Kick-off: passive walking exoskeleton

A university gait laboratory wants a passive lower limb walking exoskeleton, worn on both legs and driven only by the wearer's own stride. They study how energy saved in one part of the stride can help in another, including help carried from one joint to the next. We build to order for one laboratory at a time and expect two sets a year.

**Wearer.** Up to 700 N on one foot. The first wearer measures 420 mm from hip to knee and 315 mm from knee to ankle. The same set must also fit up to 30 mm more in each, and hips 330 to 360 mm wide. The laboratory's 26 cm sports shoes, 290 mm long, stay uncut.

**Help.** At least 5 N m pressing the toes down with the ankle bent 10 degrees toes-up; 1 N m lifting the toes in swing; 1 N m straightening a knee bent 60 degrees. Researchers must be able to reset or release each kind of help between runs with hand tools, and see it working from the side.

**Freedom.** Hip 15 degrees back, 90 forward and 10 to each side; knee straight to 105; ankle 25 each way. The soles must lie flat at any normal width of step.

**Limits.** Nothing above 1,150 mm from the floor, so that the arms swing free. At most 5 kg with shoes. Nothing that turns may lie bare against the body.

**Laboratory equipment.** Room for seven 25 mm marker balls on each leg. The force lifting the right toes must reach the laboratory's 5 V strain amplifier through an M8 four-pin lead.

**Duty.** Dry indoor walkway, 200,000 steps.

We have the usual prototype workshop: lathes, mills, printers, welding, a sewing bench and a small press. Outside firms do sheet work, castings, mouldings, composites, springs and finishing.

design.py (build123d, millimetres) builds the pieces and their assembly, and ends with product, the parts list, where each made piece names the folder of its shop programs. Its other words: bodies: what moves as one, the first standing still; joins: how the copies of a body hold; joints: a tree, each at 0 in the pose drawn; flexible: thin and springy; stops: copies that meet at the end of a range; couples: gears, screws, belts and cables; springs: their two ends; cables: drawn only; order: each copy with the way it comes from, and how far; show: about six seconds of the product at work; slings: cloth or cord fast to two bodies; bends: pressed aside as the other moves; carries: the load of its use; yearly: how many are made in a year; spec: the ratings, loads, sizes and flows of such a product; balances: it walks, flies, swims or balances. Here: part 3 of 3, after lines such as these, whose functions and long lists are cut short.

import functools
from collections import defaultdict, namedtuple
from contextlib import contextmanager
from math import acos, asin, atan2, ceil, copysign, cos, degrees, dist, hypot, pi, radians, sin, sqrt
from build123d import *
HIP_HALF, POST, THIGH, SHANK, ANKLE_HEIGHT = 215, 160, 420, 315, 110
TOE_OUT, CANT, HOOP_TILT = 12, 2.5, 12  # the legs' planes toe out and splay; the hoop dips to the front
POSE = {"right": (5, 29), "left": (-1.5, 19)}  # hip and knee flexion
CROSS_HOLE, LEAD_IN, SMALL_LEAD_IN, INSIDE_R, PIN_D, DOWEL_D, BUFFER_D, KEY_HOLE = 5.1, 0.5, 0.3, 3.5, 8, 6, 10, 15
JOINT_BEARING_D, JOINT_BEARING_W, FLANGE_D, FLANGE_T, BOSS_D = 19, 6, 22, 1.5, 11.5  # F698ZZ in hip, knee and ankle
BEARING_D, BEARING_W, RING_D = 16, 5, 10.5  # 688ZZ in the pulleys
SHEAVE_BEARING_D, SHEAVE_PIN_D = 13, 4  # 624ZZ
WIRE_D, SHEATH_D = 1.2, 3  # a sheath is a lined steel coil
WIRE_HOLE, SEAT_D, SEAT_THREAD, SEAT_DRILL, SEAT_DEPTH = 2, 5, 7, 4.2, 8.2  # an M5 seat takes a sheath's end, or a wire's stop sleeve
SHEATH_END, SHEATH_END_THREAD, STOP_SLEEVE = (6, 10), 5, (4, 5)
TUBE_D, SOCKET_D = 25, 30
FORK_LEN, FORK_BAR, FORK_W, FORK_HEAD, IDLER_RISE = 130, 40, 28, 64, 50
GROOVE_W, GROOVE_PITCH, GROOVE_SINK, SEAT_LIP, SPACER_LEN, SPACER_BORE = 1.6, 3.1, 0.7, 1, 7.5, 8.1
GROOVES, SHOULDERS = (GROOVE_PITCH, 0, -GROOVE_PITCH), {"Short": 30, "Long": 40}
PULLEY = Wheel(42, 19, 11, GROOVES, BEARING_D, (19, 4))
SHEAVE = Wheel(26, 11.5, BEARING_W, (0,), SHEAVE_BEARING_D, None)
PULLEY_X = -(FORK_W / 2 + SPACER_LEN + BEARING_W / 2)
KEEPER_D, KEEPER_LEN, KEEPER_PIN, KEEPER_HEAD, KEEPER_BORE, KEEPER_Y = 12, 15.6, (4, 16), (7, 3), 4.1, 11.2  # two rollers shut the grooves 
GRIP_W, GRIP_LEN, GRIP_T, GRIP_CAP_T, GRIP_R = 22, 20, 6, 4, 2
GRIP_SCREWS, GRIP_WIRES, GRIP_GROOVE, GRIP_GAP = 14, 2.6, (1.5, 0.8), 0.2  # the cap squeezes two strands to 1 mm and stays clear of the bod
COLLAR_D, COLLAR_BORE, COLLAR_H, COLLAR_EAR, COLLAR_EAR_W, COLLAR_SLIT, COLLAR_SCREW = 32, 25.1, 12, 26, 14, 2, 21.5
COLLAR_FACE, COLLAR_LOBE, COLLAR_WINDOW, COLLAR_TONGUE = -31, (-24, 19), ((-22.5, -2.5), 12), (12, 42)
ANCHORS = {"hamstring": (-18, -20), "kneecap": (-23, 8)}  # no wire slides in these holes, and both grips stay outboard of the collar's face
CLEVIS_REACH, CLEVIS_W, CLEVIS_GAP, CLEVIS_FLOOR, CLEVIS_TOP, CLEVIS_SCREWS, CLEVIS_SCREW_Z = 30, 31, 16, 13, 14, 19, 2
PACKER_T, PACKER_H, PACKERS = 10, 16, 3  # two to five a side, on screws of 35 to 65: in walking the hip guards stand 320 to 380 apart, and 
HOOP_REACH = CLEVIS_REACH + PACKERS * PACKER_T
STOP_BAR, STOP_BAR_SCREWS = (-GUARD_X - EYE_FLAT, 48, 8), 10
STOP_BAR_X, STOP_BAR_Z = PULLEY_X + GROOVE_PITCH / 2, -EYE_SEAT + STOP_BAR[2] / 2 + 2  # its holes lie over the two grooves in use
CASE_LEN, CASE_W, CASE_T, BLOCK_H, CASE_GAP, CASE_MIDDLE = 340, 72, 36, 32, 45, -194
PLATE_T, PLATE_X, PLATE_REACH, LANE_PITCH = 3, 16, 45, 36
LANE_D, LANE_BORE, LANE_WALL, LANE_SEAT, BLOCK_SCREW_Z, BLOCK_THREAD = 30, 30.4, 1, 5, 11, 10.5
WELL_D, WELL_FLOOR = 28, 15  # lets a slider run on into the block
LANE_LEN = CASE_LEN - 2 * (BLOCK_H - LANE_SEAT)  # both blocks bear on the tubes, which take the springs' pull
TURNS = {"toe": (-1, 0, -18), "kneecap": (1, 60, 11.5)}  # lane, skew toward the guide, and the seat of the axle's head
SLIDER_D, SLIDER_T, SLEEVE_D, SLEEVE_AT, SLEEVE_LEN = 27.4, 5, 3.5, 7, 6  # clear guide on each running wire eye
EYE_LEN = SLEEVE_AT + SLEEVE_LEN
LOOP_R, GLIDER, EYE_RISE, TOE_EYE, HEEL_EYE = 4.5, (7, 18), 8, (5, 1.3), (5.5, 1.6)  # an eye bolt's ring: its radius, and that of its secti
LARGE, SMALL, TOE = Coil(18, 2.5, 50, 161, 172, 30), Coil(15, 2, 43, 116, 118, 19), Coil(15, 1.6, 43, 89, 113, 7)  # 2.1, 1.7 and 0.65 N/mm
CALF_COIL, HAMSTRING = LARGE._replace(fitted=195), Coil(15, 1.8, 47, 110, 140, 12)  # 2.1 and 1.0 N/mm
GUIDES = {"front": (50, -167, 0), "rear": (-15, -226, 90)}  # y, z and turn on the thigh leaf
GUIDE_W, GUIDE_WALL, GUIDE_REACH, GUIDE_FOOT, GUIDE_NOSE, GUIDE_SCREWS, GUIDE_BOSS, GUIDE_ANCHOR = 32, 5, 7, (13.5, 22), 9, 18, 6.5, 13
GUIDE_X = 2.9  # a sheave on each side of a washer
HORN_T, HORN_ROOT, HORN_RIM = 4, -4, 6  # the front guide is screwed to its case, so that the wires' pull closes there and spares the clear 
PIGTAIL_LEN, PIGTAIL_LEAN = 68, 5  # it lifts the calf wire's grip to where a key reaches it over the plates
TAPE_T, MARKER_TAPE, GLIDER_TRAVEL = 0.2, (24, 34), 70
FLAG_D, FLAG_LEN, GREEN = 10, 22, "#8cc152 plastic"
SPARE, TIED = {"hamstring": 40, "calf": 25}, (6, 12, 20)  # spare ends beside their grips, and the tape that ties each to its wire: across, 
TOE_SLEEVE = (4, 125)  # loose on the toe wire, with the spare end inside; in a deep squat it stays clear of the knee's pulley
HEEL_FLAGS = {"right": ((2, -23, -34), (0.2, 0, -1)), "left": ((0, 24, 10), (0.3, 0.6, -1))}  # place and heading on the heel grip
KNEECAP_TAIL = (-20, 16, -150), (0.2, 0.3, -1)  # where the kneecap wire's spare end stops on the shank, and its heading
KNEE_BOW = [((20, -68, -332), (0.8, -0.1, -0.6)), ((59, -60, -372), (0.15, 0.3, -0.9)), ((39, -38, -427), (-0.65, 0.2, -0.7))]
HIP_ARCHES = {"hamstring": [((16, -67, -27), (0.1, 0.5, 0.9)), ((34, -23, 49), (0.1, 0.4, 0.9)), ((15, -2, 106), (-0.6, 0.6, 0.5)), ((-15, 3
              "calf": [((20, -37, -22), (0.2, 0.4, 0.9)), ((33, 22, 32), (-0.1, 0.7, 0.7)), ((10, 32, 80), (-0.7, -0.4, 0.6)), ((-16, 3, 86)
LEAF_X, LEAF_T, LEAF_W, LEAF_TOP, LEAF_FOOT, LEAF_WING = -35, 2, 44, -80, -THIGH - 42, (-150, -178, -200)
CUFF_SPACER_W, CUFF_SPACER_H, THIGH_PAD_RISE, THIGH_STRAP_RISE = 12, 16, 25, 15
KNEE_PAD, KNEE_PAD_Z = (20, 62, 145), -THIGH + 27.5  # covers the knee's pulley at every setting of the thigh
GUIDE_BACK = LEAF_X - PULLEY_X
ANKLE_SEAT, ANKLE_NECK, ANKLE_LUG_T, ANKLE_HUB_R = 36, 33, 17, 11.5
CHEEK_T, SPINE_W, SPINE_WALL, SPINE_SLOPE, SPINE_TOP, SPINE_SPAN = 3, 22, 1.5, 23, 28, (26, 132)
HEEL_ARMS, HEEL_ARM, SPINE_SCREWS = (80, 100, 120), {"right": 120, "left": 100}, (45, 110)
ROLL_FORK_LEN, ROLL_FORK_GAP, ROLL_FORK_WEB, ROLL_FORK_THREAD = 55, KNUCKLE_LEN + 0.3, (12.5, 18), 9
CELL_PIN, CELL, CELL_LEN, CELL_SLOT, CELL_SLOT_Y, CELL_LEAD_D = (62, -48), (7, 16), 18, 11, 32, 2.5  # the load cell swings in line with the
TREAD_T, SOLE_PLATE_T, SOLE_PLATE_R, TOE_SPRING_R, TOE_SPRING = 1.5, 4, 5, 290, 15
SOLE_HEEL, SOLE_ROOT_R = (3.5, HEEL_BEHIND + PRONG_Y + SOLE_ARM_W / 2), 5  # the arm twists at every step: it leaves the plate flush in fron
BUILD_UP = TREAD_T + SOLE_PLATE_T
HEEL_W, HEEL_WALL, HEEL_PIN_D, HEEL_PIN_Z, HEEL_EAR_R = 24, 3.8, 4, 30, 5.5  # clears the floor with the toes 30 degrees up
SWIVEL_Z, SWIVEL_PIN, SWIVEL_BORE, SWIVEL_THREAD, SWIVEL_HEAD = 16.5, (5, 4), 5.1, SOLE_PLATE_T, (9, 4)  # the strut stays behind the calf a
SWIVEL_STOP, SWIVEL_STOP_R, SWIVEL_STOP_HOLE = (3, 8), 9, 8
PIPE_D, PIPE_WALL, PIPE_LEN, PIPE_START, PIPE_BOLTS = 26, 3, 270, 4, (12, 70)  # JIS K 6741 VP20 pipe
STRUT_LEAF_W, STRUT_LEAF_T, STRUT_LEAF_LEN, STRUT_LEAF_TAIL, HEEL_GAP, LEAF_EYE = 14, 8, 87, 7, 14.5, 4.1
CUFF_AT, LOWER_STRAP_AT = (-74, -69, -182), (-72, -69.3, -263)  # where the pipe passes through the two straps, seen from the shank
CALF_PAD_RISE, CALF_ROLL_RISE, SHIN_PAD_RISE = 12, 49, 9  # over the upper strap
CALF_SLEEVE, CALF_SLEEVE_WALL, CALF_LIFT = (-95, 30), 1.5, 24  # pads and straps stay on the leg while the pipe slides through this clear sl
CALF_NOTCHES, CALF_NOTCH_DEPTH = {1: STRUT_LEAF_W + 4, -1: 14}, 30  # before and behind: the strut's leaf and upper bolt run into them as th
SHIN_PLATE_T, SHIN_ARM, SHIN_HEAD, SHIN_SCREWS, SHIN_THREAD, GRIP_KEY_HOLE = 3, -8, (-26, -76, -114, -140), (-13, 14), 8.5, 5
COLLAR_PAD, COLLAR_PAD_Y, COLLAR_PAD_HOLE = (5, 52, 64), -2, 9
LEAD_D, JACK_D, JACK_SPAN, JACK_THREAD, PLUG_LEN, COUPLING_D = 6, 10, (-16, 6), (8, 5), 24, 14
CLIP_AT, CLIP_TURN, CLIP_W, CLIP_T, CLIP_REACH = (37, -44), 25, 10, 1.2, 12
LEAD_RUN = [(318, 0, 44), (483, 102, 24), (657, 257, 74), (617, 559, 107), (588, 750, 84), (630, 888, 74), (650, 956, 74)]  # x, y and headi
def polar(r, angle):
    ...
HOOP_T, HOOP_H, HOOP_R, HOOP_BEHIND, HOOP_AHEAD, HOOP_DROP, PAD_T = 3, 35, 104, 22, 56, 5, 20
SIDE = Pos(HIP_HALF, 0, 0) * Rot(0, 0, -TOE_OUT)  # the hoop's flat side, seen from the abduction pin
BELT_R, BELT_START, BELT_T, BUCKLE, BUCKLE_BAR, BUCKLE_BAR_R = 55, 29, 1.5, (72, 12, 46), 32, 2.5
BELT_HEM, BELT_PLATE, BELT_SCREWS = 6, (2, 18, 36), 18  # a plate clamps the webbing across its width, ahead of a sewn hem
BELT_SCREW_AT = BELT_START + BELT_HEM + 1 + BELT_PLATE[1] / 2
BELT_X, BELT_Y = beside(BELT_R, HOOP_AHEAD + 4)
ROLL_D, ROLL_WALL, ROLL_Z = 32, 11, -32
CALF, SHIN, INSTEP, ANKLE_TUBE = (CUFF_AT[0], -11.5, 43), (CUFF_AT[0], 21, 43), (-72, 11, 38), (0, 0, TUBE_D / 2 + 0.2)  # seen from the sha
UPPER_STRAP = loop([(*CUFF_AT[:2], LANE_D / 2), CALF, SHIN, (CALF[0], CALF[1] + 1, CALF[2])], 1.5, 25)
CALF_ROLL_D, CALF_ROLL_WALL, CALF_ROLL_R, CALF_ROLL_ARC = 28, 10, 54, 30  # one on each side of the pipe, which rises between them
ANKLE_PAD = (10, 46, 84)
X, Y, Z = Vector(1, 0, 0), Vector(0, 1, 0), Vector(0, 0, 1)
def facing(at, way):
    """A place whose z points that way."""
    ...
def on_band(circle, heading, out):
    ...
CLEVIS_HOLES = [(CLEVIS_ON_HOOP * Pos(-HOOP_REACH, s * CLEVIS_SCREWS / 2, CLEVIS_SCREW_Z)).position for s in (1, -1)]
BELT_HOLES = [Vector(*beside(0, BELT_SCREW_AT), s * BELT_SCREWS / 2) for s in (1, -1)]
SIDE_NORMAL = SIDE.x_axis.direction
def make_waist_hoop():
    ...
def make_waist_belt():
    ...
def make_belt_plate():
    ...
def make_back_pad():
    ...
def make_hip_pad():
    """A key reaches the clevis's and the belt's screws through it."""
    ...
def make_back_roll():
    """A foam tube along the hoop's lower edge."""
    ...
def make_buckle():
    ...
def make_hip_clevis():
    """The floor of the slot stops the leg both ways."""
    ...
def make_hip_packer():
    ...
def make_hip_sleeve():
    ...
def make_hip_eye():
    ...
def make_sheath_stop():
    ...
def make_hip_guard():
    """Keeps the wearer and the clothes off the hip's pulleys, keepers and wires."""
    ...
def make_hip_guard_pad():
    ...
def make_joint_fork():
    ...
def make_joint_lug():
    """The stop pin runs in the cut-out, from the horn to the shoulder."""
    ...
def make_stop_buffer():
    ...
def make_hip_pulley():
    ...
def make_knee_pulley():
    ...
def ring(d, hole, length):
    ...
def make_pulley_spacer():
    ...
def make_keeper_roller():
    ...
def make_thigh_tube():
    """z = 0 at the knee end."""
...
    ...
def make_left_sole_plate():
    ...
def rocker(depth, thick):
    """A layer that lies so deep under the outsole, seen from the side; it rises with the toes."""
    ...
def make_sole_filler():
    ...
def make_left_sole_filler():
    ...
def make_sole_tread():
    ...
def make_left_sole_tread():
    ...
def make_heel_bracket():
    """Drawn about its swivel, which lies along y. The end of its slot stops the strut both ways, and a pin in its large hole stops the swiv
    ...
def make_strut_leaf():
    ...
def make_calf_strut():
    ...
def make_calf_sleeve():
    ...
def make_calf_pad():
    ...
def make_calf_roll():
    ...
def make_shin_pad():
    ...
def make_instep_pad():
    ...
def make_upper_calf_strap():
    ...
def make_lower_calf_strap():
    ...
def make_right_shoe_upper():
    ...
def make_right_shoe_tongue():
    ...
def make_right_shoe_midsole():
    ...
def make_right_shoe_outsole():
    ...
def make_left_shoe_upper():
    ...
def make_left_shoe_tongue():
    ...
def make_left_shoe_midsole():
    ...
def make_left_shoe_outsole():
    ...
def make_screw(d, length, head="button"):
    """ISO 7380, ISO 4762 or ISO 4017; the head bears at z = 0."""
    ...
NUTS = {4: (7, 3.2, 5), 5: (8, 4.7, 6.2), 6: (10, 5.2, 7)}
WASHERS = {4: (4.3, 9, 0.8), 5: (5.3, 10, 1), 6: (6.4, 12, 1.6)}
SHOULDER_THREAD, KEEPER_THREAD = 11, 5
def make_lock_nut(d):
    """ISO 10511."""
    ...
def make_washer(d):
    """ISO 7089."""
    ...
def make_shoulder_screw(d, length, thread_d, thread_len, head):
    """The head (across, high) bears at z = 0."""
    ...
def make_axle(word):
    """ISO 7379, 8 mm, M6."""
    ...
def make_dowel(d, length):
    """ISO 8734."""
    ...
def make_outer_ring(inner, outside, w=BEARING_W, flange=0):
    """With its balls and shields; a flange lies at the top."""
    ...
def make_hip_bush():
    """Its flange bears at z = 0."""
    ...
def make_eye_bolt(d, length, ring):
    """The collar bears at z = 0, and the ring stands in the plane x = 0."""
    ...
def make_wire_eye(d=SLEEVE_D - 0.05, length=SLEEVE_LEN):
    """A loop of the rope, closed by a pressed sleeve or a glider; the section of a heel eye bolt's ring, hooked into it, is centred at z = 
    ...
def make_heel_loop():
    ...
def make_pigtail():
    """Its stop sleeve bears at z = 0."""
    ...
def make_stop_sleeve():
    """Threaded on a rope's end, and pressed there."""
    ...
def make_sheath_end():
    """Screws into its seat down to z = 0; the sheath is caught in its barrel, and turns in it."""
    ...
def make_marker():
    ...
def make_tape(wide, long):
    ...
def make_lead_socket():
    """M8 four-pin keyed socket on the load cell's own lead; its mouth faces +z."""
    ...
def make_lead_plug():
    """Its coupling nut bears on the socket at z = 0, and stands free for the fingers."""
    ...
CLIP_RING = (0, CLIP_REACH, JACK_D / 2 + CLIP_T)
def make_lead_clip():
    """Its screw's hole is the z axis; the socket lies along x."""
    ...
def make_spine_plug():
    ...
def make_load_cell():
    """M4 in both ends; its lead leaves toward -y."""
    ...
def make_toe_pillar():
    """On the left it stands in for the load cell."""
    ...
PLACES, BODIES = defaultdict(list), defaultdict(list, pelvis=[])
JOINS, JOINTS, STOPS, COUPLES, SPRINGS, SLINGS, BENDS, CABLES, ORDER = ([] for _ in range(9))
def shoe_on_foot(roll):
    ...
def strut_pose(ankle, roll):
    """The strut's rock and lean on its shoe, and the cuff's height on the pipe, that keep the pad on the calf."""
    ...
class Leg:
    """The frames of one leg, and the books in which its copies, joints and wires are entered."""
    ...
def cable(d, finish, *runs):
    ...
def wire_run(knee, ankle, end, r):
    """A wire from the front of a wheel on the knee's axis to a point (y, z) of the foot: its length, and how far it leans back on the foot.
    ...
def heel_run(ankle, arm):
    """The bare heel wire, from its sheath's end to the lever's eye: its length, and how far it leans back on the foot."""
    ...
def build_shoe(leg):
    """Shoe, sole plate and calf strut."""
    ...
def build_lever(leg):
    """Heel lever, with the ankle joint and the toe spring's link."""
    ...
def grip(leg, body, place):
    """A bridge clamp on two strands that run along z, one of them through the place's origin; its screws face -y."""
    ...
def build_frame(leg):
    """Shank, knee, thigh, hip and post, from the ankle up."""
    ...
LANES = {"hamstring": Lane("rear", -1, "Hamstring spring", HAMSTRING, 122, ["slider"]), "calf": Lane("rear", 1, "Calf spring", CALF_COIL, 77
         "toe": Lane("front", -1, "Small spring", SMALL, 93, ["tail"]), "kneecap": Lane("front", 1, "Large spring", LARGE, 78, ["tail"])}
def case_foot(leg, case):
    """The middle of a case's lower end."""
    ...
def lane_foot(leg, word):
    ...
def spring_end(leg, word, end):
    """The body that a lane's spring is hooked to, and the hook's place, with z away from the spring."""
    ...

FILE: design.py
def build_spring(leg, word):
    case, _, piece, size, height, _ = LANES[word]
    floor = EYE_LEN + (WELL_FLOOR if case == "rear" else BLOCK_H - LANE_SEAT)
    rooms = {"tail": height - floor, "slider": CASE_LEN - height - size.fitted - floor}
    ends = [spring_end(leg, word, end) for end in rooms]
    with leg.group(f"{word} spring", lane_foot(leg, word), Z, LANE_LEN):
        spring = leg.put(piece, "thigh", lane_foot(leg, word) * Pos(0, 0, height))
        for (body, hook), room in zip(ends, rooms.values()):
            eye = leg.put("Wire eye", body, hook, "threaded")
            if body != "thigh":
                leg.put("Spring slider", body, hook * Pos(0, 0, EYE_LEN - SLIDER_T), join=(eye, "glue"))
                leg.joint(body, "thigh", body, hook, Z, (size.free - size.fitted, room), kind="slide", holds_by="load")
    SPRINGS.append({"copy": spring, **{key: [leg.name(body), leg.point(hook)] for key, (body, hook) in zip(("from", "to"), ends)}})


def build_guide(leg, case):
    """The front guide has a sheave for each of its two wires."""
    guide = leg.thigh * guide_place(case)
    axle = guide * facing((0, 0, 0), X)
    if case == "front":
        leg.put(leg.handed("Front guide"), "thigh", guide, X)
    else:
        leg.put("Guide block", "thigh", guide, X, even="y")
    for s in (1, -1):
        leg.put("Screw M3x6, thread lock", "thigh", guide * facing((GUIDE_BACK - LEAF_T, s * GUIDE_SCREWS / 2, 0), -X), travel=20)
    leg.wheel("Guide sheave", "Sheave bearing", "kneecap guide" if case == "front" else "hamstring guide", "thigh", axle * Pos(0, 0, -GUIDE_X))
    if case == "front":
        leg.put("Washer M4", "thigh", axle * Pos(0, 0, BEARING_W / 2 - GUIDE_X), travel=15)
        leg.wheel("Guide sheave", "Sheave bearing", "toe guide", "thigh", axle * Pos(0, 0, GUIDE_X))
        leg.put("Cap screw M4x16, thread lock", "thigh", axle * Pos(0, 0, BEARING_W / 2 + GUIDE_X), travel=25)
    else:
        leg.put("Cap screw M4x10, thread lock", "thigh", axle * Pos(0, 0, BEARING_W / 2 - GUIDE_X), travel=20)


def build_case(leg, case, plate_place):
    foot, lanes = case_foot(leg, case), [word for word in LANES if LANES[word].case == case]
    if case == "rear":
        leg.put("End block", "thigh", foot, even="y")
    else:
        leg.put(leg.handed("Turning block"), "thigh", foot)
        for word in lanes:
            leg.wheel("Guide sheave", "Sheave bearing", f"{word} turn", "thigh", foot * turn_place(word) * Rot(90, 0, 0), -Y)
            leg.put("Screw M4x25, nylon patch", "thigh", foot * turn_head(word), travel=35)
    for word in lanes:
        leg.put("Spring tube", "thigh", lane_foot(leg, word) * Pos(0, 0, BLOCK_H - LANE_SEAT))
        build_spring(leg, word)
    leg.put("End block", "thigh", foot * Pos(0, 0, CASE_LEN) * Rot(180, 0, 0), -Z, even="y")
    leg.put("Case plate", "thigh", plate_place * Pos(PLATE_X + PLATE_T / 2, 0, 0), X)
    for y, z in BLOCK_SCREWS:
        leg.put("Screw M4x12", "thigh", plate_place * facing((PLATE_X + PLATE_T, y, z), X), travel=20)


def build_cases(leg):
    """Two studs stand on the thigh leaf; they go through the tube and take saddles and cases one by one."""
    thigh, middle = leg.thigh, leg.thigh * Pos(0, 0, CASE_MIDDLE)
    with leg.group("thigh leaf", thigh, -X, 80):
        leaf = leg.put("Thigh leaf", "thigh", thigh * Pos(LEAF_X - LEAF_T / 2, 0, 0))
        for z in SADDLES:
            leg.put("Cuff spacer", "thigh", thigh * Pos(0, 0, z) * Rot(0, 0, 180), -X, even="y")
            leg.put("Saddle bolt", "thigh", thigh * facing((LEAF_X - LEAF_T, 0, z), -X), travel=80)
        for case in GUIDES:
            build_guide(leg, case)
    for z in SADDLES:
        leg.put("Saddle", "thigh", thigh * Pos(0, 0, z), X, even="y")
    for case, plate_place in (("rear", middle), ("front", middle * Pos(PLATE_T, 0, 0) * Rot(180, 0, 0))):
        with leg.group(f"{case} case", thigh, X, 60):
            build_case(leg, case, plate_place)
    for z in SADDLES:
        leg.nut(5, "thigh", thigh * facing((PLATE_X + 2 * PLATE_T, 0, z), X))
    for at in HORN_SCREWS:
        leg.put("Screw M4x12", "thigh", thigh * guide_place("front") * facing((GUIDE_REACH - HORN_T, *at), -X), travel=20)
    leg.put("Thigh strap", "thigh", thigh * Pos(0, 0, SADDLES[0] + THIGH_STRAP_RISE), "wound", even="y", join=(leaf, "tie"))
    leg.put("Thigh pad", "thigh", thigh * Pos(0, 0, SADDLES[0] + THIGH_PAD_RISE), -X, 20, "y", (leaf, "glue"))
    leg.put("Knee pad", "thigh", thigh * Pos(LEAF_X - LEAF_T - KNEE_PAD[0] / 2, 0, KNEE_PAD_Z), -X, join=(leaf, "glue"))


def build_calf(leg):
    """The upper strap holds the leg between the calf pad and the shin plate; the pipe slides through the cuff's sleeve as the ankle bends."""
    shank, cuff = leg.shank, leg.pipe * Pos(0, 0, leg.cuff)
    calf, strap_z = cuff * Pos(0, CALF[1] - CUFF_AT[1], 0), CUFF_AT[2]
    sleeve = leg.put("Calf sleeve", "cuff", cuff * Pos(0, 0, CALF_SLEEVE[0]), travel=150)
    pad = leg.put("Calf pad", "cuff", calf * Pos(0, 0, CALF_PAD_RISE), Y, 30, "z", (sleeve, "glue"))
    for s in (1, -1):
        leg.put("Calf roll", "cuff", calf * Pos(0, 0, CALF_ROLL_RISE) * Rot(0, 0, s * CALF_ROLL_ARC), join=(pad, "glue"))
    lowest = STRUT_LEAF_LEN - STRUT_LEAF_TAIL - PIPE_START - CALF_SLEEVE[0] - CALF_NOTCH_DEPTH
    leg.joint("calf cuff", "strut", "cuff", cuff, Z, (lowest - leg.cuff, CALF_LIFT), kind="slide", holds_by="load", comes_out=True)
    leg.put("Ankle pad", "shank", shank * Pos(1.5 - (TUBE_D + ANKLE_PAD[0]) / 2, 0, ANKLE_SEAT + ANKLE_PAD[2] / 2 - SHANK), -X, 20, join=(leg.shank_tube, "glue"))
    plate = leg.put(leg.handed("Shin plate"), "shank", shank, Y, 60)
    for y in SHIN_SCREWS:
        leg.put("Screw M4x10, thread lock", "shank", leg.collar * facing((COLLAR_FACE - SHIN_PLATE_T, y, 0), -X), travel=20)
    leg.put("Collar pad", "shank", leg.collar * Pos(COLLAR_FACE - SHIN_PLATE_T - COLLAR_PAD[0] / 2, COLLAR_PAD_Y, 0), -X, 15, join=(plate, "glue"))
    leg.put("Shin pad", "shank", shank * Pos(*SHIN[:2], strap_z + SHIN_PAD_RISE), -Y, 15, "z", (plate, "glue"))
    upper = leg.put("Upper calf strap", "shank", shank * Pos(0, 0, strap_z), "wound", even="z", join=(plate, "tie"))
    leg.put("Marker", "shank", shank * facing((SHIN[0], SHIN[1] + SHIN[2] + UPPER_STRAP.thick, strap_z - 5), Y), join=(upper, "glue"))
    passing = (shank.inverse() * cuff * Pos(0, 0, LOWER_STRAP_AT[2] - strap_z)).position
    low = shank * Pos(0, (passing.Y - LOWER_STRAP_AT[1]) / 2, LOWER_STRAP_AT[2])
    lower = leg.put("Lower calf strap", "shank", low, "wound", even="z", join=(leg.shank_tube, "tie"))
    leg.put("Instep pad", "shank", low * Pos(*INSTEP[:2], 2), X, 15, "z", (lower, "glue"))
    SLINGS.extend([strap, leg.name("shank"), leg.name("cuff")] for strap in (upper, lower))
    BENDS.extend([strap, leg.strut_pipe] for strap in (upper, lower))


def build_waist():
    right = LEGS["right"]
    hoop = right.put("Waist hoop", "pelvis", right.hoop, travel=80)
    for leg in LEGS.values():
        for k in range(PACKERS):
            leg.put("Hip packer", "pelvis", leg.clevis * Pos(-CLEVIS_REACH - (k + 0.5) * PACKER_T, 0, CLEVIS_SCREW_Z))
        for at in CLEVIS_HOLES:
            leg.put("Screw M5x45, thread lock", "pelvis", leg.hoop * facing(at - SIDE_NORMAL * HOOP_T, -SIDE_NORMAL), travel=55)
    buckle = right.copy("Buckle", "pelvis", right.hoop * Pos(0, BELT_Y + BELT_R - BUCKLE_BAR_R, 0))
    right.step([buckle, *(leg.copy("Waist belt", "pelvis", leg.hoop, "z") for leg in LEGS.values())], right.hoop, Z, 60)
    for leg in LEGS.values():
        leg.put("Belt plate", "pelvis", leg.hoop * SIDE * Pos(BELT_T + BELT_PLATE[0] / 2 - HOOP_REACH, BELT_SCREW_AT, 0), X, 10)
        for at in BELT_HOLES:
            leg.bolt("Screw M4x14", 4, "pelvis", leg.hoop * facing(at - SIDE_NORMAL * HOOP_T, -SIDE_NORMAL), HOOP_T + BELT_T + BELT_PLATE[0])
    pad = right.put("Back pad", "pelvis", right.hoop * Pos(0, 0, -6), travel=100, join=(hoop, "glue"))
    right.put("Back roll", "pelvis", right.hoop * Pos(0, 0, ROLL_Z), -Y, 60, join=(pad, "glue"))
    for leg in LEGS.values():
        leg.put("Hip pad", "pelvis", leg.hoop * Pos(0, 0, -2), -SIDE_NORMAL, 30, "z", (hoop, "glue"))


def hooked(ring, toward):
    """The place of a hook or loop that pulls on an eye bolt toward a point."""
    centre = (ring * Pos(0, 0, EYE_RISE)).position
    way = (toward.position - centre).normalized()
    across = ring.x_axis.direction
    return Plane(centre, across - way * across.dot(way), way).location


UPWARD, DOWNWARD = (0, 0, 1), (0, 0, -1)


def rope(*runs):
    cable(WIRE_D, "stainless steel", *runs)


def along(leg, body, place, first, last, x=0):
    """A straight run along a place's z."""
    return leg.curve([(body, place, (x, 0, z), UPWARD if last > first else DOWNWARD) for z in (first, last)])


def off_spring(leg, word, end):
    return leg.curve([(*spring_end(leg, word, end), (0, 0, EYE_LEN), UPWARD)])


def sheathed(leg, start, arch, end):
    """A sheath from one seat (body, place) to another, screwed into both."""
    for body, seat in (start, end):
        leg.put("Sheath end", body, seat, travel=12)
    run = along(leg, *start, 2, SHEATH_END[1]) + leg.curve(arch) + along(leg, *end, SHEATH_END[1], 2)
    cable(SHEATH_D, "white plastic", run)
    return run


def crossing(upper, lower, frame, x, z, side):
    """A wire changes sides between a joint's idler and its pulley, and passes between the two keepers."""
    return [(upper, frame, (x, 0, z + IDLER_RISE), -side), (lower, frame, (x, 0, z), side)]


def over_hip(leg, word, x, side, onward):
    """From a spring's slider through a sheath, which is long enough for sitting, and down over the hip."""
    seat = leg.post * Pos(STOP_BAR_X, side, STOP_BAR_Z + STOP_BAR[2] / 2)
    arch = [("post", leg.post, *point) for point in HIP_ARCHES[word]]
    rope(off_spring(leg, word, "slider"), sheathed(leg, ("thigh", lane_foot(leg, word) * Pos(0, 0, CASE_LEN)), arch, ("post", seat)),
         leg.taut([("post", seat, (0, 0, -SHEATH_END_THREAD)), *crossing("post", "thigh", leg.post, x, -POST, side), *onward]))


def over_knee(leg, word, s, onward):
    """From a front spring's tail under its turning sheave, up over the guide, and down before the knee."""
    turn, r = case_foot(leg, "front") * turn_place(word), SHEAVE.pitch
    under = [("thigh", turn, (r * cos(a), 0, -r * sin(a)), (-sin(a), 0, -cos(a))) for a in (k * pi / 4 for k in range(4))]
    rope(off_spring(leg, word, "tail"), leg.curve(under),
         leg.taut([("thigh", turn, (-r, 0, 0)), ("thigh", leg.thigh * guide_place("front"), (s * GUIDE_X, 0, 0), r),
                   *crossing("thigh", "shank", leg.thigh, PULLEY_X + s * GROOVE_PITCH, -THIGH, -PULLEY.pitch), *onward]))


def build_wires(leg):
    """Every wire runs on wheels or in a sheath; a grip or the glider sets its pull, and frees it. Eyes, sleeves and grips hang on their ropes."""
    thigh, shank, r, half = leg.thigh, leg.shank, PULLEY.pitch, GRIP_LEN / 2
    for word, end, floor in (("hamstring", "tail", Pos(0, 0, SEAT_DEPTH) * Rot(180, 0, 0)), *((word, "slider", Pos(0, 0, CASE_LEN - SEAT_DEPTH)) for word in TURNS)):
        leg.put("Stop sleeve", "thigh", lane_foot(leg, word) * floor, "threaded")
        rope(off_spring(leg, word, end), along(leg, "thigh", lane_foot(leg, word) * floor, 0, STOP_SLEEVE[1]))

    # Hamstring: behind hip and knee, to a grip that stands on the collar and laps it with a pigtail from below
    anchor = leg.collar * Pos(*ANCHORS["hamstring"], 0)
    lap, under = anchor * Pos(-GRIP_WIRES, 0, COLLAR_H / 2 + half), anchor * Pos(0, 0, -COLLAR_H / 2 - STOP_SLEEVE[1])
    leg.put("Stop sleeve", "shank", under, "threaded")
    grip(leg, "shank", lap)
    rope(along(leg, "shank", under, 0, STOP_SLEEVE[1]), along(leg, "shank", lap, -half, half + SPARE["hamstring"], GRIP_WIRES))
    cable(TIED[0], GREEN, along(leg, "shank", lap, half + TIED[1], half + TIED[2], GRIP_WIRES / 2))
    over_hip(leg, "hamstring", PULLEY_X, r, [("thigh", thigh * guide_place("rear"), (-GUIDE_X, 0, 0), SHEAVE.pitch),
                                             *crossing("thigh", "shank", thigh, PULLEY_X, -THIGH, r), ("shank", lap, (0, 0, -half))])

    # Calf, upper wire: before the hip, to a grip that laps it with a pigtail from the front guide's foot
    tail = thigh * guide_place("front") * Pos(GROOVE_PITCH, 0.35 - GUIDE_ANCHOR, GUIDE_FOOT[0] - 0.17) * Rot(PIGTAIL_LEAN, 0, 0) * Rot(0, 0, 90)
    lap = tail * Pos(-GRIP_WIRES, 0, PIGTAIL_LEN - half)
    grip(leg, "thigh", lap)
    leg.put("Pigtail", "thigh", tail, "threaded")
    over_hip(leg, "calf", PULLEY_X + GROOVE_PITCH, -r, [("thigh", lap, (0, 0, half + 2)), ("thigh", lap, (0, 0, -half - SPARE["calf"]))])
    cable(TIED[0], GREEN, along(leg, "thigh", lap, -half - TIED[1], -half - TIED[2], GRIP_WIRES / 2))

    # Calf, lower wire: in a sheath past the knee, whose bending does not pull on it, and on to the lever; when slack it lies on no wheel
    seat = leg.collar * HEEL_SEAT
    eye = hooked(leg.heel_eye, seat * Pos(0, 0, -SHEATH_END_THREAD)) * Pos(0, 0, HEEL_EYE[0]) * Rot(0, 0, 90)
    lap = eye * Pos(0, 0, EYE_LEN + half)
    grip(leg, "heel link", lap)
    leg.put("Heel loop", "heel link", eye, "threaded")
    leg.joint("heel link", "foot", "heel link", leg.heel_eye * Pos(0, 0, EYE_RISE), X, slack=True)
    flag, aside = lap * facing(*HEEL_FLAGS[leg.side]), HEEL_FLAGS[leg.side][0][1]
    rope(leg.curve([("heel link", lap, (0, 0, half), UPWARD), ("heel link", lap, (0, aside / 2, GRIP_LEN), (0, aside, 0))]), along(leg, "heel link", flag, -2, 0))
    cable(FLAG_D, GREEN, along(leg, "heel link", flag, 0, FLAG_LEN))
    bow = [("thigh", thigh, *point) for point in KNEE_BOW]
    rope(off_spring(leg, "calf", "tail"), sheathed(leg, ("thigh", lane_foot(leg, "calf") * Rot(180, 0, 0)), bow, ("shank", seat)),
         leg.taut([("shank", seat, (0, 0, -SHEATH_END_THREAD)), ("heel link", lap, (GRIP_WIRES, 0, -half))]))

    # Toe: two springs in line on one wire
    hook = hooked(leg.cell, shank * Pos(PULLEY_X + GROOVE_PITCH, r, 0)) * Pos(0, 0, TOE_EYE[0] - TOE_EYE[1] - TOE.wire / 2)
    top = hook * Pos(0, 0, TOE.fitted)
    SPRINGS.append({"copy": leg.put("Toe spring", "toe link", hook, X, 30), "from": [leg.name("toe link"), leg.point(hook)], "to": [leg.name("glider"), leg.point(top)]})
    leg.put("Wire glider", "glider", top, "threaded")
    leg.joint("toe glider", "toe link", "glider", top, Z, (TOE.free - TOE.fitted, GLIDER_TRAVEL), kind="slide", holds_by="load")
    over_knee(leg, "toe", 1, [("glider", top, (0, 0, SLEEVE_AT + GLIDER[1]))])
    cable(TOE_SLEEVE[0], "white plastic", along(leg, "glider", top, SLEEVE_AT + GLIDER[1], SLEEVE_AT + GLIDER[1] + TOE_SLEEVE[1]))

    # Kneecap: ends on the shank, so that it puts nothing against push-off; an offcut fills the grip's second groove
    stop = leg.collar * KNEECAP_GRIP
    grip(leg, "shank", stop)
    over_knee(leg, "kneecap", -1, [("shank", stop, (0, 0, half + COLLAR_H + 2)), ("shank", stop, (0, 0, -half - 4))])
    rope(along(leg, "shank", stop, half, -half - 4, GRIP_WIRES))
    rope(leg.curve([("shank", stop, (0, 0, -half - 4), DOWNWARD), ("shank", shank, *KNEECAP_TAIL)]))

    # These two wires cross one joint each; the others cross two, and stride() gives their ends from the lengths of their runs
    for follows, drive, arm in (("kneecap tail", "knee", r), ("calf slider", "hip", -r)):
        COUPLES.append({"follows": leg.name(follows), "drive": leg.name(drive), "ratio": round(radians(arm), 3), "cable": True})


def build_markers(leg):
    """On tape over the tips of the hip's and the knee's axles."""
    for body, screw, tip in leg.tips:
        tape = leg.put("Marker tape", body, tip * Pos(0, -MARKER_TAPE[1] / 4, 0) * Rot(0, 90, 0), travel=10, join=(screw, "glue"))
        leg.put("Marker", body, tip * facing((TAPE_T, 0, 0), X), join=(tape, "glue"))


def build_lead(leg):
    """The load cell's own lead ends in a socket, which a clip holds; the laboratory's lead runs on over the floor."""
    clip = leg.foot * Pos(SPINE_W / 2, *CLIP_AT) * Rot(CLIP_TURN, 0, 0) * Rot(0, 90, 180)
    jack = clip * facing(CLIP_RING, -X)
    plug = jack * Pos(0, 0, JACK_SPAN[1])
    with leg.group("lead socket", clip, Z, 30):
        socket = leg.put("Lead socket", "foot", jack)
        leg.put("Lead clip", "foot", clip, X, 30, join=(socket, "clamp"))
    leg.put("Screw M4x10, thread lock", "foot", clip * Pos(0, 0, 2 * CLIP_T), travel=20)
    leg.put("Lead plug", "foot", plug, travel=12)
    cable(CELL_LEAD_D, "black rubber", leg.curve([("toe link", leg.cell, (0, -CELL[1] / 2 - 2, -CELL_LEN / 2), (0, -1, 0)), ("foot", leg.foot, (2, 46, -12), (0.3, -0.6, 1)),
                                                  ("foot", leg.foot, (14, 28, -6), (0.5, -1, -0.3)), ("foot", leg.foot, (19, 16, -22), (0, -0.2, -1)), ("foot", jack, (0, 0, JACK_SPAN[0]), UPWARD)]))
    lying = lambda d, run: [["pelvis", [x, y, d / 2], [*polar(1, heading), 0]] for x, y, heading in run]
    cable(LEAD_D, "black rubber", leg.curve([("foot", plug, (0, 0, PLUG_LEN), UPWARD), ("foot", leg.foot, (32, 56, -98), (0.7, 0.6, -0.35))]), lying(LEAD_D, LEAD_RUN[:-1]))
    cable(COUPLING_D, "black rubber", lying(COUPLING_D, LEAD_RUN[-2:]))
    x, y, heading = LEAD_RUN[-2]
    cable(COUPLING_D + 4, GREEN, lying(COUPLING_D + 4, [(x + reach * cos(radians(heading)), y + reach * sin(radians(heading)), heading) for reach in (-FLAG_LEN, 0)]))


def stride(leg, hip, knee, ankle, cant):
    moved = lambda now, posed: (a - b for a, b in zip(now, posed))
    heel, heel_lean = moved(*(heel_run(angle, HEEL_ARM[leg.side]) for angle in (ankle, leg.ankle)))
    toe, toe_lean = moved(*(wire_run(*angles, CELL_PIN, PULLEY.pitch) for angles in ((knee, ankle), (leg.knee, leg.ankle))))
    rock, lean, slide = moved(strut_pose(ankle, cant), (leg.rock, leg.lean, leg.cuff))
    upper, lower = ((c.outer - c.wire) ** 3 * c.turns / c.wire ** 4 for c in (SMALL, TOE))
    slack = CALF_COIL.free - CALF_COIL.fitted + PULLEY.pitch * radians(max(0, hip - leg.hip))
    moves = {"hip": hip - leg.hip, "knee": knee - leg.knee, "ankle": ankle - leg.ankle, "hip abduction": cant - CANT, "ankle roll": cant - CANT,
             "heel swivel": rock, "calf strut": lean, "calf cuff": slide,
             "hamstring slider": PULLEY.pitch * radians(hip - leg.hip - knee + leg.knee), "calf tail": max(heel, slack), "heel link": heel_lean,
             "toe tail": toe * upper / (upper + lower), "toe glider": toe * lower / (upper + lower), "toe link": toe_lean}
    return {leg.name(joint): round(value, 1) for joint, value in moves.items()}


TREAD = [(SOLE_HEEL[0], 0), *(tuple(on_band(*rocker(BUILD_UP, 0).circles, heading, 0))[:2] for heading in range(0, TOE_SPRING + 4, 3))]


def on_floor(leg, hip, knee, ankle, cant):
    shank = leg.post * Rot(0, CANT - cant, 0) * Pos(0, 0, -POST) * Rot(hip, 0, 0) * Pos(0, 0, -THIGH) * Rot(-knee, 0, 0)
    shoe = shank * Pos(0, 0, -SHANK) * Rot(ankle, 0, 0) * shoe_on_foot(cant)
    if min((shoe * Pos(0, *at)).position.Z for at in TREAD) < 0:
        return on_floor(leg, hip + SHANK / THIGH, knee + SHANK / THIGH + 1, ankle + 1, cant)
    return stride(leg, hip, knee, ankle, cant)


# Hip, knee, ankle and the leg's splay at eighths of a normal stride, from heel strike; the toes leave the floor at the sixth.
# The calf wire is slack from toe-off to heel strike, and the toe springs then lift the foot.
GAIT = [(25, 4, 0, -7), (21, 18, -2, -6), (7, 13, 5, -4), (-8, 6, 10, -2), (-16, 14, 8, 0), (-8, 42, -18, 1), (14, 65, -7, 0), (27, 28, 1, -5)]
HEIGHT = -min((Leg(side).shoe * Pos(0, *at)).position.Z for side in POSE for at in TREAD)
LEGS = {side: Leg(side, HEIGHT) for side in POSE}
for LEG in LEGS.values():
    for build in (build_shoe, build_lever, build_frame, build_cases, build_wires, build_calf, build_markers):
        build(LEG)
build_waist()
build_lead(LEGS["right"])


def copies(piece, shape):
    return [place * shape for place in PLACES[piece]]


if __name__ == "__main__":
    assembly = Compound(children=[
        *copies("Waist hoop", make_waist_hoop()),  # Waist hoop
        *copies("Waist belt", make_waist_belt()),  # Waist belt
        *copies("Belt plate", make_belt_plate()),  # Belt plate
        *copies("Buckle", make_buckle()),  # Buckle
        *copies("Back pad", make_back_pad()),  # Back pad
        *copies("Hip pad", make_hip_pad()),  # Hip pad
        *copies("Back roll", make_back_roll()),  # Back roll
        *copies("Hip clevis", make_hip_clevis()),  # Hip clevis
        *copies("Hip packer", make_hip_packer()),  # Hip packer
        *copies("Hip sleeve", make_hip_sleeve()),  # Hip sleeve
        *copies("Hip eye", make_hip_eye()),  # Hip eye
        *copies("Hip bush", make_hip_bush()),  # Hip bush
        *copies("Sheath stop", make_sheath_stop()),  # Sheath stop
        *copies("Hip guard", make_hip_guard()),  # Hip guard
        *copies("Hip guard pad", make_hip_guard_pad()),  # Hip guard pad
        *copies("Joint fork", make_joint_fork()),  # Joint fork
        *copies("Joint lug", make_joint_lug()),  # Joint lug
        *copies("Stop buffer", make_stop_buffer()),  # Stop buffer
        *copies("Hip pulley", make_hip_pulley()),  # Hip pulley
        *copies("Knee pulley", make_knee_pulley()),  # Knee pulley
        *copies("Pulley spacer", make_pulley_spacer()),  # Pulley spacer
        *copies("Keeper roller", make_keeper_roller()),  # Keeper roller
        *copies("Thigh tube", make_thigh_tube()),  # Thigh tube
        *copies("Shank tube", make_shank_tube()),  # Shank tube
        *copies("Shank collar", make_shank_collar()),  # Shank collar
        *copies("Left shank collar", make_left_shank_collar()),  # Left shank collar
        *copies("Shin plate", make_shin_plate()),  # Shin plate
        *copies("Left shin plate", make_left_shin_plate()),  # Left shin plate
        *copies("Collar pad", make_collar_pad()),  # Collar pad
        *copies("Wire grip", make_wire_grip()),  # Wire grip
        *copies("Grip cap", make_grip_cap()),  # Grip cap
        *copies("Case plate", make_case_plate()),  # Case plate
        *copies("End block", make_end_block()),  # End block
        *copies("Turning block", make_turning_block()),  # Turning block
        *copies("Left turning block", make_left_turning_block()),  # Left turning block
        *copies("Spring tube", make_spring_tube()),  # Spring tube
        *copies("Large spring", make_large_spring()),  # Large spring
        *copies("Small spring", make_small_spring()),  # Small spring
        *copies("Calf spring", make_calf_spring()),  # Calf spring
        *copies("Hamstring spring", make_hamstring_spring()),  # Hamstring spring
        *copies("Toe spring", make_toe_spring()),  # Toe spring
        *copies("Spring slider", make_spring_slider()),  # Spring slider
        *copies("Saddle", make_saddle()),  # Saddle
        *copies("Cuff spacer", make_cuff_spacer()),  # Cuff spacer
        *copies("Guide block", make_guide_block()),  # Guide block
        *copies("Front guide", make_front_guide()),  # Front guide
        *copies("Left front guide", make_left_front_guide()),  # Left front guide
        *copies("Guide sheave", make_guide_sheave()),  # Guide sheave
        *copies("Thigh leaf", make_thigh_leaf()),  # Thigh leaf
        *copies("Thigh strap", make_thigh_strap()),  # Thigh strap
        *copies("Thigh pad", make_thigh_pad()),  # Thigh pad
        *copies("Knee pad", make_knee_pad()),  # Knee pad

        *copies("Ankle pad", make_ankle_pad()),  # Ankle pad
        *copies("Ankle bone pad", make_ankle_bone_pad()),  # Ankle bone pad
        *copies("Ankle lug", make_ankle_lug()),  # Ankle lug
        *copies("Lever cheek", make_lever_cheek()),  # Lever cheek
        *copies("Lever spine", make_lever_spine()),  # Lever spine
        *copies("Spine plug", make_spine_plug()),  # Spine plug
        *copies("Toe block", make_toe_block()),  # Toe block
        *copies("Roll fork", make_roll_fork()),  # Roll fork
        *copies("Sole plate", make_sole_plate()),  # Sole plate
        *copies("Left sole plate", make_left_sole_plate()),  # Left sole plate
        *copies("Sole filler", make_sole_filler()),  # Sole filler
        *copies("Left sole filler", make_left_sole_filler()),  # Left sole filler
        *copies("Sole tread", make_sole_tread()),  # Sole tread
        *copies("Left sole tread", make_left_sole_tread()),  # Left sole tread
        *copies("Heel bracket", make_heel_bracket()),  # Heel bracket
        *copies("Strut leaf", make_strut_leaf()),  # Strut leaf
        *copies("Calf strut", make_calf_strut()),  # Calf strut
        *copies("Calf sleeve", make_calf_sleeve()),  # Calf sleeve
        *copies("Calf pad", make_calf_pad()),  # Calf pad
        *copies("Calf roll", make_calf_roll()),  # Calf roll
        *copies("Shin pad", make_shin_pad()),  # Shin pad
        *copies("Instep pad", make_instep_pad()),  # Instep pad
        *copies("Upper calf strap", make_upper_calf_strap()),  # Upper calf strap
        *copies("Lower calf strap", make_lower_calf_strap()),  # Lower calf strap
        *copies("Right shoe upper", make_right_shoe_upper()),  # Right shoe upper
        *copies("Right shoe tongue", make_right_shoe_tongue()),  # Right shoe tongue
        *copies("Right shoe midsole", make_right_shoe_midsole()),  # Right shoe midsole
        *copies("Right shoe outsole", make_right_shoe_outsole()),  # Right shoe outsole
        *copies("Left shoe upper", make_left_shoe_upper()),  # Left shoe upper
        *copies("Left shoe tongue", make_left_shoe_tongue()),  # Left shoe tongue
        *copies("Left shoe midsole", make_left_shoe_midsole()),  # Left shoe midsole
        *copies("Left shoe outsole", make_left_shoe_outsole()),  # Left shoe outsole
        *copies("Marker", make_marker()),  # Marker
        *copies("Marker tape", make_tape(*MARKER_TAPE)),  # Marker tape
        *copies("Lead socket", make_lead_socket()),  # Lead socket
        *copies("Lead plug", make_lead_plug()),  # Lead plug
        *copies("Lead clip", make_lead_clip()),  # Lead clip
        *copies("Wire eye", make_wire_eye()),  # Wire eye
        *copies("Heel loop", make_heel_loop()),  # Heel loop
        *copies("Pigtail", make_pigtail()),  # Pigtail
        *copies("Wire glider", make_wire_eye(*GLIDER)),  # Wire glider
        *copies("Stop sleeve", make_stop_sleeve()),  # Stop sleeve
        *copies("Sheath end", make_sheath_end()),  # Sheath end
        *copies("Load cell", make_load_cell()),  # Load cell
        *copies("Toe pillar", make_toe_pillar()),  # Toe pillar
        *copies("Toe eye bolt", make_eye_bolt(4, 6, TOE_EYE)),  # Toe eye bolt
        *copies("Heel eye bolt", make_eye_bolt(5, 30, HEEL_EYE)),  # Heel eye bolt
        *copies("Joint bearing outer ring", make_outer_ring(BOSS_D, JOINT_BEARING_D, JOINT_BEARING_W, FLANGE_D)),  # Joint bearing outer ring
        *copies("Joint bearing inner ring", ring(BOSS_D, PIN_D, JOINT_BEARING_W)),  # Joint bearing inner ring
        *copies("Pulley bearing outer ring", make_outer_ring(10.6, BEARING_D)),  # Pulley bearing outer ring
        *copies("Pulley bearing inner ring", ring(10.6, PIN_D, BEARING_W)),  # Pulley bearing inner ring
        *copies("Sheave bearing outer ring", make_outer_ring(6.9, SHEAVE_BEARING_D)),  # Sheave bearing outer ring
        *copies("Sheave bearing inner ring", ring(6.9, SHEAVE_PIN_D, BEARING_W)),  # Sheave bearing inner ring
        *copies("Long shoulder screw", make_axle("Long")),  # Long shoulder screw
        *copies("Short shoulder screw", make_axle("Short")),  # Short shoulder screw
        *copies("Keeper screw", make_shoulder_screw(*KEEPER_PIN, 3, KEEPER_THREAD, KEEPER_HEAD)),  # Keeper screw
        *copies("Swivel screw", make_shoulder_screw(*SWIVEL_PIN, 4, SWIVEL_THREAD, SWIVEL_HEAD)),  # Swivel screw
        *copies("Joint stop pin", make_dowel(DOWEL_D, FORK_W)),  # Joint stop pin
        *copies("Ankle stop pin", make_dowel(DOWEL_D, 2 * LEVER_HALF)),  # Ankle stop pin
        *copies("Heel pin", make_dowel(HEEL_PIN_D, HEEL_W)),  # Heel pin
        *copies("Roll pin", make_dowel(DOWEL_D, ROLL_FORK_LEN)),  # Roll pin
        *copies("Swivel stop pin", make_dowel(*SWIVEL_STOP)),  # Swivel stop pin
        *copies("Screw M5x12, thread lock", make_screw(5, 12)),  # Screw M5x12, thread lock
        *copies("Screw M5x45, thread lock", make_screw(5, 45)),  # Screw M5x45, thread lock
        *copies("Screw M5x35", make_screw(5, 35)),  # Screw M5x35
        *copies("Screw M5x40", make_screw(5, 40)),  # Screw M5x40
        *copies("Saddle bolt", make_screw(5, 70, "hex")),  # Saddle bolt
        *copies("Strut bolt, thread lock", make_screw(5, 35, "hex")),  # Strut bolt, thread lock
        *copies("Spine screw", make_screw(4, 35)),  # Spine screw
        *copies("Link screw", make_screw(4, 30)),  # Link screw
        *copies("Screw M4x12", make_screw(4, 12)),  # Screw M4x12
        *copies("Screw M4x14", make_screw(4, 14)),  # Screw M4x14
        *copies("Screw M4x10, thread lock", make_screw(4, 10)),  # Screw M4x10, thread lock
        *copies("Screw M4x25, nylon patch", make_screw(4, 25)),  # Screw M4x25, nylon patch
        *copies("Cap screw M4x10, thread lock", make_screw(4, 10, "cap")),  # Cap screw M4x10, thread lock
        *copies("Cap screw M4x16, thread lock", make_screw(4, 16, "cap")),  # Cap screw M4x16, thread lock
        *copies("Collar screw", make_screw(4, 20, "cap")),  # Collar screw
        *copies("Screw M3x6, thread lock", make_screw(3, 6)),  # Screw M3x6, thread lock
        *copies("Screw M3x8, nylon patch", make_screw(3, 8)),  # Screw M3x8, nylon patch
        *copies("Cap screw M3x25, nylon patch", make_screw(3, 25, "cap")),  # Cap screw M3x25, nylon patch
        *copies("Lock nut M4", make_lock_nut(4)),  # Lock nut M4
        *copies("Lock nut M5", make_lock_nut(5)),  # Lock nut M5
        *copies("Lock nut M6", make_lock_nut(6)),  # Lock nut M6
        *copies("Washer M4", make_washer(4)),  # Washer M4
        *copies("Washer M5", make_washer(5)),  # Washer M5
        *copies("Washer M6", make_washer(6)),  # Washer M6
    ])


def made(piece, material, finish, **more):
    return {piece: {"folder": piece.lower().replace(" ", "_"), "material": material, "finish": finish, **more}}


def thread(male, d, pitch, start, end):
    return {"male": male, "d": d, "pitch": pitch, "from": [0, 0, start], "to": [0, 0, end]}


ALLOY, SHEET_ALLOY, BLUE, SLATE, SOOT, FOAM = "aluminium 6061-T6", "aluminium 5052-H32", "#1478b4 paint", "#4b4d50 paint", "#2f3032 paint", "#222224 foam"
STEEL = {"material": "stainless steel 304", "finish": "stainless steel"}
BELT_UNIT = "38 mm webbing belt with side-release buckle"  # its two ends are cut to length, hemmed and punched by hand
CELL_THREADS = [thread(False, 4, 0.7, 0, -8), thread(False, 4, 0.7, -CELL_LEN, 8 - CELL_LEN)]

product = {
    "name": "Passive spring-and-wire lower limb walking exoskeleton",
    "yearly": 2,
    "balances": True,  # it walks on its wearer, who keeps the balance
    "pieces": {
        **made("Waist hoop", SHEET_ALLOY, "#33465a paint"), **made("Belt plate", SHEET_ALLOY, "aluminium"),
        **made("Back pad", "foam", FOAM), **made("Hip pad", "foam", FOAM), **made("Back roll", "foam", "#333335 foam"),
        **made("Hip clevis", ALLOY, "aluminium"), **made("Hip eye", ALLOY, "aluminium"), **made("Sheath stop", ALLOY, "aluminium"),
        **made("Hip packer", ALLOY, "aluminium"), **made("Hip sleeve", "stainless steel 303", "stainless steel"), **made("Hip guard", "ABS", "black plastic"), **made("Hip guard pad", "foam", FOAM),
        **made("Joint fork", ALLOY, BLUE), **made("Joint lug", ALLOY, BLUE), **made("Stop buffer", "TPU", "black plastic"),
        **made("Hip pulley", "acetal (POM)", "#b02a48 plastic", folder="pulley"), **made("Knee pulley", "acetal (POM)", "#6a6e74 plastic", folder="pulley"),
        **made("Pulley spacer", "stainless steel 303", "stainless steel"), **made("Keeper roller", "acetal (POM)", "#1478b4 plastic"),
        **made("Thigh tube", "aluminium 6063-T6", "aluminium"), **made("Shank tube", "aluminium 6063-T6", "aluminium"),
        **made("Shank collar", ALLOY, BLUE), **made("Left shank collar", ALLOY, BLUE), **made("Wire grip", ALLOY, "aluminium"), **made("Grip cap", ALLOY, "aluminium"),
        **made("Shin plate", SHEET_ALLOY, "aluminium"), **made("Left shin plate", SHEET_ALLOY, "aluminium"), **made("Collar pad", "foam", FOAM),
        **made("Case plate", "PC", "clear"), **made("End block", "ABS", "#6b6d70 plastic"), **made("Spring tube", "PC", "clear"), **made("Spring slider", "acrylic", "clear"),
        **made("Turning block", "ABS", "#6b6d70 plastic"), **made("Left turning block", "ABS", "#6b6d70 plastic"),
        **made("Calf spring", "spring steel", "blackened steel"), **made("Hamstring spring", "spring steel", "blackened steel"),
        **made("Large spring", "spring steel", "blackened steel"), **made("Small spring", "spring steel", "blackened steel"), **made("Toe spring", "spring steel", "steel"),
        **made("Saddle", "acetal (POM)", "#b3152c plastic"), **made("Cuff spacer", "acetal (POM)", "black plastic"),
        **made("Guide block", ALLOY, SLATE), **made("Front guide", ALLOY, SLATE), **made("Left front guide", ALLOY, SLATE), **made("Guide sheave", "acetal (POM)", "#77797c plastic"),
        **made("Thigh leaf", SHEET_ALLOY, SOOT), **made("Thigh strap", "fabric", "black fabric"),
        **made("Thigh pad", "foam", FOAM), **made("Knee pad", "foam", FOAM), **made("Ankle pad", "foam", FOAM), **made("Ankle bone pad", "foam", FOAM),
        **made("Ankle lug", ALLOY, BLUE), **made("Lever cheek", ALLOY, BLUE), **made("Lever spine", "aluminium 6063-T6", BLUE),
        **made("Toe block", "acetal (POM)", "#55575a plastic"), **made("Roll fork", ALLOY, "aluminium"), **made("Sole plate", SHEET_ALLOY, SOOT), **made("Left sole plate", SHEET_ALLOY, SOOT),
        **made("Sole filler", "foam", FOAM), **made("Left sole filler", "foam", FOAM), **made("Sole tread", "rubber", "black rubber"), **made("Left sole tread", "rubber", "black rubber"),
        **made("Heel bracket", ALLOY, SLATE), **made("Strut leaf", ALLOY, SLATE), **made("Calf strut", "PVC", "#5c5e60 plastic"), **made("Calf sleeve", "PC", "clear"),
        **made("Calf pad", "foam", FOAM), **made("Calf roll", "foam", FOAM), **made("Shin pad", "foam", FOAM), **made("Instep pad", "foam", FOAM),
        **made("Upper calf strap", "fabric", "white fabric"), **made("Lower calf strap", "fabric", "white fabric"),
        **{f"{side} shoe {part}": {"bought": f"{side.lower()} sports shoe, 26 cm", **more} for side in ("Right", "Left") for part, more in {
            "upper": {"material": "leather", "finish": "#ecebe8 plastic", "inside": "black fabric", "grams": 100},
            "tongue": {"material": "fabric", "finish": "#8e1c34 fabric", "grams": 10},
            "midsole": {"material": "TPU", "finish": "#d4d5d8 plastic", "grams": 80},
            "outsole": {"material": "rubber", "finish": "black rubber", "grams": 100}}.items()},
        "Waist belt": {"bought": BELT_UNIT, "material": "fabric", "finish": "black fabric", "grams": 12},
        "Buckle": {"bought": BELT_UNIT, "material": "acetal (POM)", "finish": "black plastic", "grams": 22},
        "Hip bush": {"bought": "flanged polymer plain bush 12 x 14 x 7, flange 20 x 1", "material": "PA6-GF30", "finish": "#4b4d50 plastic"},
        "Spine plug": {"bought": "ribbed plug for 22 x 1.5 square tube", "material": "LDPE", "finish": "#1478b4 plastic", "grams": 2},
        "Marker": {"bought": "reflective marker ball 25 mm on an adhesive base", "material": "ABS", "finish": "#9a968c plastic", "grams": 4},
        "Marker tape": {"bought": "skin-coloured adhesive tape, 24 wide", "material": "PVC", "finish": "#d9a48c plastic", "flexible": True},
        "Lead plug": {"bought": "M8 four-pin keyed sensor plug on a screened lead", "grams": 8, "threads": [thread(True, JACK_THREAD[0], 1, 0, -JACK_THREAD[1])], **STEEL},
        "Lead socket": {"bought": "M8 four-pin keyed in-line sensor socket", "grams": 7, "threads": [thread(False, JACK_THREAD[0], 1, JACK_SPAN[1], JACK_SPAN[1] - JACK_THREAD[1] - 2)], **STEEL},
        "Lead clip": {"bought": "nylon P-clip 10 mm, M4", "material": "PA6", "finish": "black plastic"},
        "Sheath end": {"bought": "M5 swivel end fitting, crimped on a 3 mm sheath", "material": "brass C360", "finish": "nickel", "threads": [thread(True, SEAT_D, 0.8, 0, -SHEATH_END_THREAD)]},
        "Wire eye": {"bought": "pressed loop eye on 1.2 mm 7x19 rope, 1.1 kN", **STEEL},
        "Heel loop": {"bought": "pressed loop eye on a tail of 1.2 mm 7x19 rope, 1.1 kN", **STEEL},
        "Pigtail": {"bought": "tail of 1.2 mm 7x19 rope with a pressed stop sleeve, 1.1 kN", **STEEL},
        "Wire glider": {"bought": "push-button loop glider for 1.2 mm rope, 150 N working load", "material": "brass C360", "finish": "blackened steel", "grams": 4},
        "Stop sleeve": {"bought": "pressed stop sleeve for 1.2 mm rope", "material": "copper", "finish": "copper"},
        "Load cell": {"bought": "miniature S-beam load cell 200 N, 7 x 16 x 18, M4, 5 V bridge, with its lead", "grams": 10, "threads": CELL_THREADS, **STEEL},
        "Toe pillar": {"bought": "round spacer 8 x 18, M4 both ends", "threads": CELL_THREADS, **STEEL},
        "Toe eye bolt": {"bought": "eye bolt M4 x 6, fitted with thread lock", "threads": [thread(True, 4, 0.7, 0, -6)], **STEEL},
        "Heel eye bolt": {"bought": "eye bolt M5 x 30", "threads": [thread(True, 5, 0.8, 0, -30)], **STEEL},
        **{f"{kind} bearing {ring} ring": {"bought": name, "material": "bearing steel 100Cr6", "finish": "steel"} for ring in ("outer", "inner")
           for kind, name in {"Joint": "flanged ball bearing F698ZZ 8 x 19 x 6", "Pulley": "BEARING 688", "Sheave": "BEARING 624"}.items()},
        **{f"{word} shoulder screw": {"bought": f"shoulder screw ISO 7379 8 x {n}, M6", "threads": [thread(True, 6, 1, -n, -n - SHOULDER_THREAD)], "material": "alloy steel 42CrMo4", "finish": "steel"} for word, n in SHOULDERS.items()},
        "Keeper screw": {"bought": "shoulder screw 4 x 16, M3, fitted with thread lock", "threads": [thread(True, 3, 0.5, -KEEPER_PIN[1], -KEEPER_PIN[1] - KEEPER_THREAD)], **STEEL},
        "Swivel screw": {"bought": "shoulder screw 5 x 4, M4 x 4, fitted with thread lock", "threads": [thread(True, 4, 0.7, -SWIVEL_PIN[1], -SWIVEL_PIN[1] - SWIVEL_THREAD)], **STEEL},
        **{piece: {"bought": f"hardened dowel pin ISO 8734 {d} x {n}", "material": "stainless steel 420", "finish": "stainless steel"}
           for piece, d, n in (("Joint stop pin", DOWEL_D, FORK_W), ("Ankle stop pin", DOWEL_D, 2 * LEVER_HALF), ("Heel pin", HEEL_PIN_D, HEEL_W), ("Roll pin", DOWEL_D, ROLL_FORK_LEN), ("Swivel stop pin", *SWIVEL_STOP))},
        "Cap screw M3x25, nylon patch": {"bought": "ISO4762 M3x25", "finish": "blackened steel"},  # class 12.9, tightened to 1.7 N m: friction holds the sheath stop against the two wires' changing pull
        **{piece: {"bought": name, "finish": "stainless steel"} for piece, name in {
            **{f"Screw {size}": f"ISO7380 {size}" for size in ("M4x12", "M4x14", "M5x35", "M5x40")},
            **{f"Screw {size}, thread lock": f"ISO7380 {size}" for size in ("M3x6", "M4x10", "M5x12", "M5x45")},
            **{f"Screw {size}, nylon patch": f"ISO7380 {size}" for size in ("M3x8", "M4x25")},  # these touch ABS, which liquid thread lock cracks
            **{f"Cap screw {size}, thread lock": f"ISO4762 {size}" for size in ("M4x10", "M4x16")},
            "Saddle bolt": "ISO4017 M5x70", "Strut bolt, thread lock": "ISO4017 M5x35", "Spine screw": "ISO7380 M4x35", "Link screw": "ISO7380 M4x30", "Collar screw": "ISO4762 M4x20",
            **{f"Lock nut M{d}": f"ISO10511 M{d}" for d in NUTS}, **{f"Washer M{d}": f"ISO7089 M{d}" for d in WASHERS}}.items()},
    },
    "bodies": dict(BODIES),
    "joins": JOINS,
    # A slide's range starts where its spring goes slack, and has no stop at that end; the toe glider's is the line of its taut rope
    "joints": sorted(JOINTS, key=lambda joint: ["pelvis", "post", "thigh", "shank", "foot", "shoe", "heel", "strut", "link"].index(joint["on"].split()[-1])),
    "stops": STOPS,
    "couples": COUPLES,
    "springs": SPRINGS,
    "slings": SLINGS,
    "bends": BENDS,  # the calf straps go where the pipe takes them
    # Supply: none for the joints, which have no motor, brake, encoder or stop button. One rail, 5 V and 15 mA from the laboratory's
    # strain amplifier (left out), feeds the load cell's 350 ohm bridge through the screened four-core lead, its plug and the cell's socket.
    "cables": CABLES,
    "order": ORDER,
    "show": [{"move": {**on_floor(LEGS["right"], *GAIT[k % 8]), **on_floor(LEGS["left"], *GAIT[(k + 4) % 8])}, "seconds": 0.4, "steady": True} for k in range(2, 18)],
    "carries": [{"on": [f"{side} shoe midsole-1"], "newtons": 700} for side in ("Right", "Left")],  # the wearer, on one foot
    "spec": {
        "grams": 7200,
        "size": [None, None, 1050],
        "volts": 5,
        "loads": [{"on": f"{piece}-1", "newtons": newtons, "way": [0, 0, 1]} for piece, newtons in (("Heel eye bolt", 220), ("Toe eye bolt", 100))],
    },
}
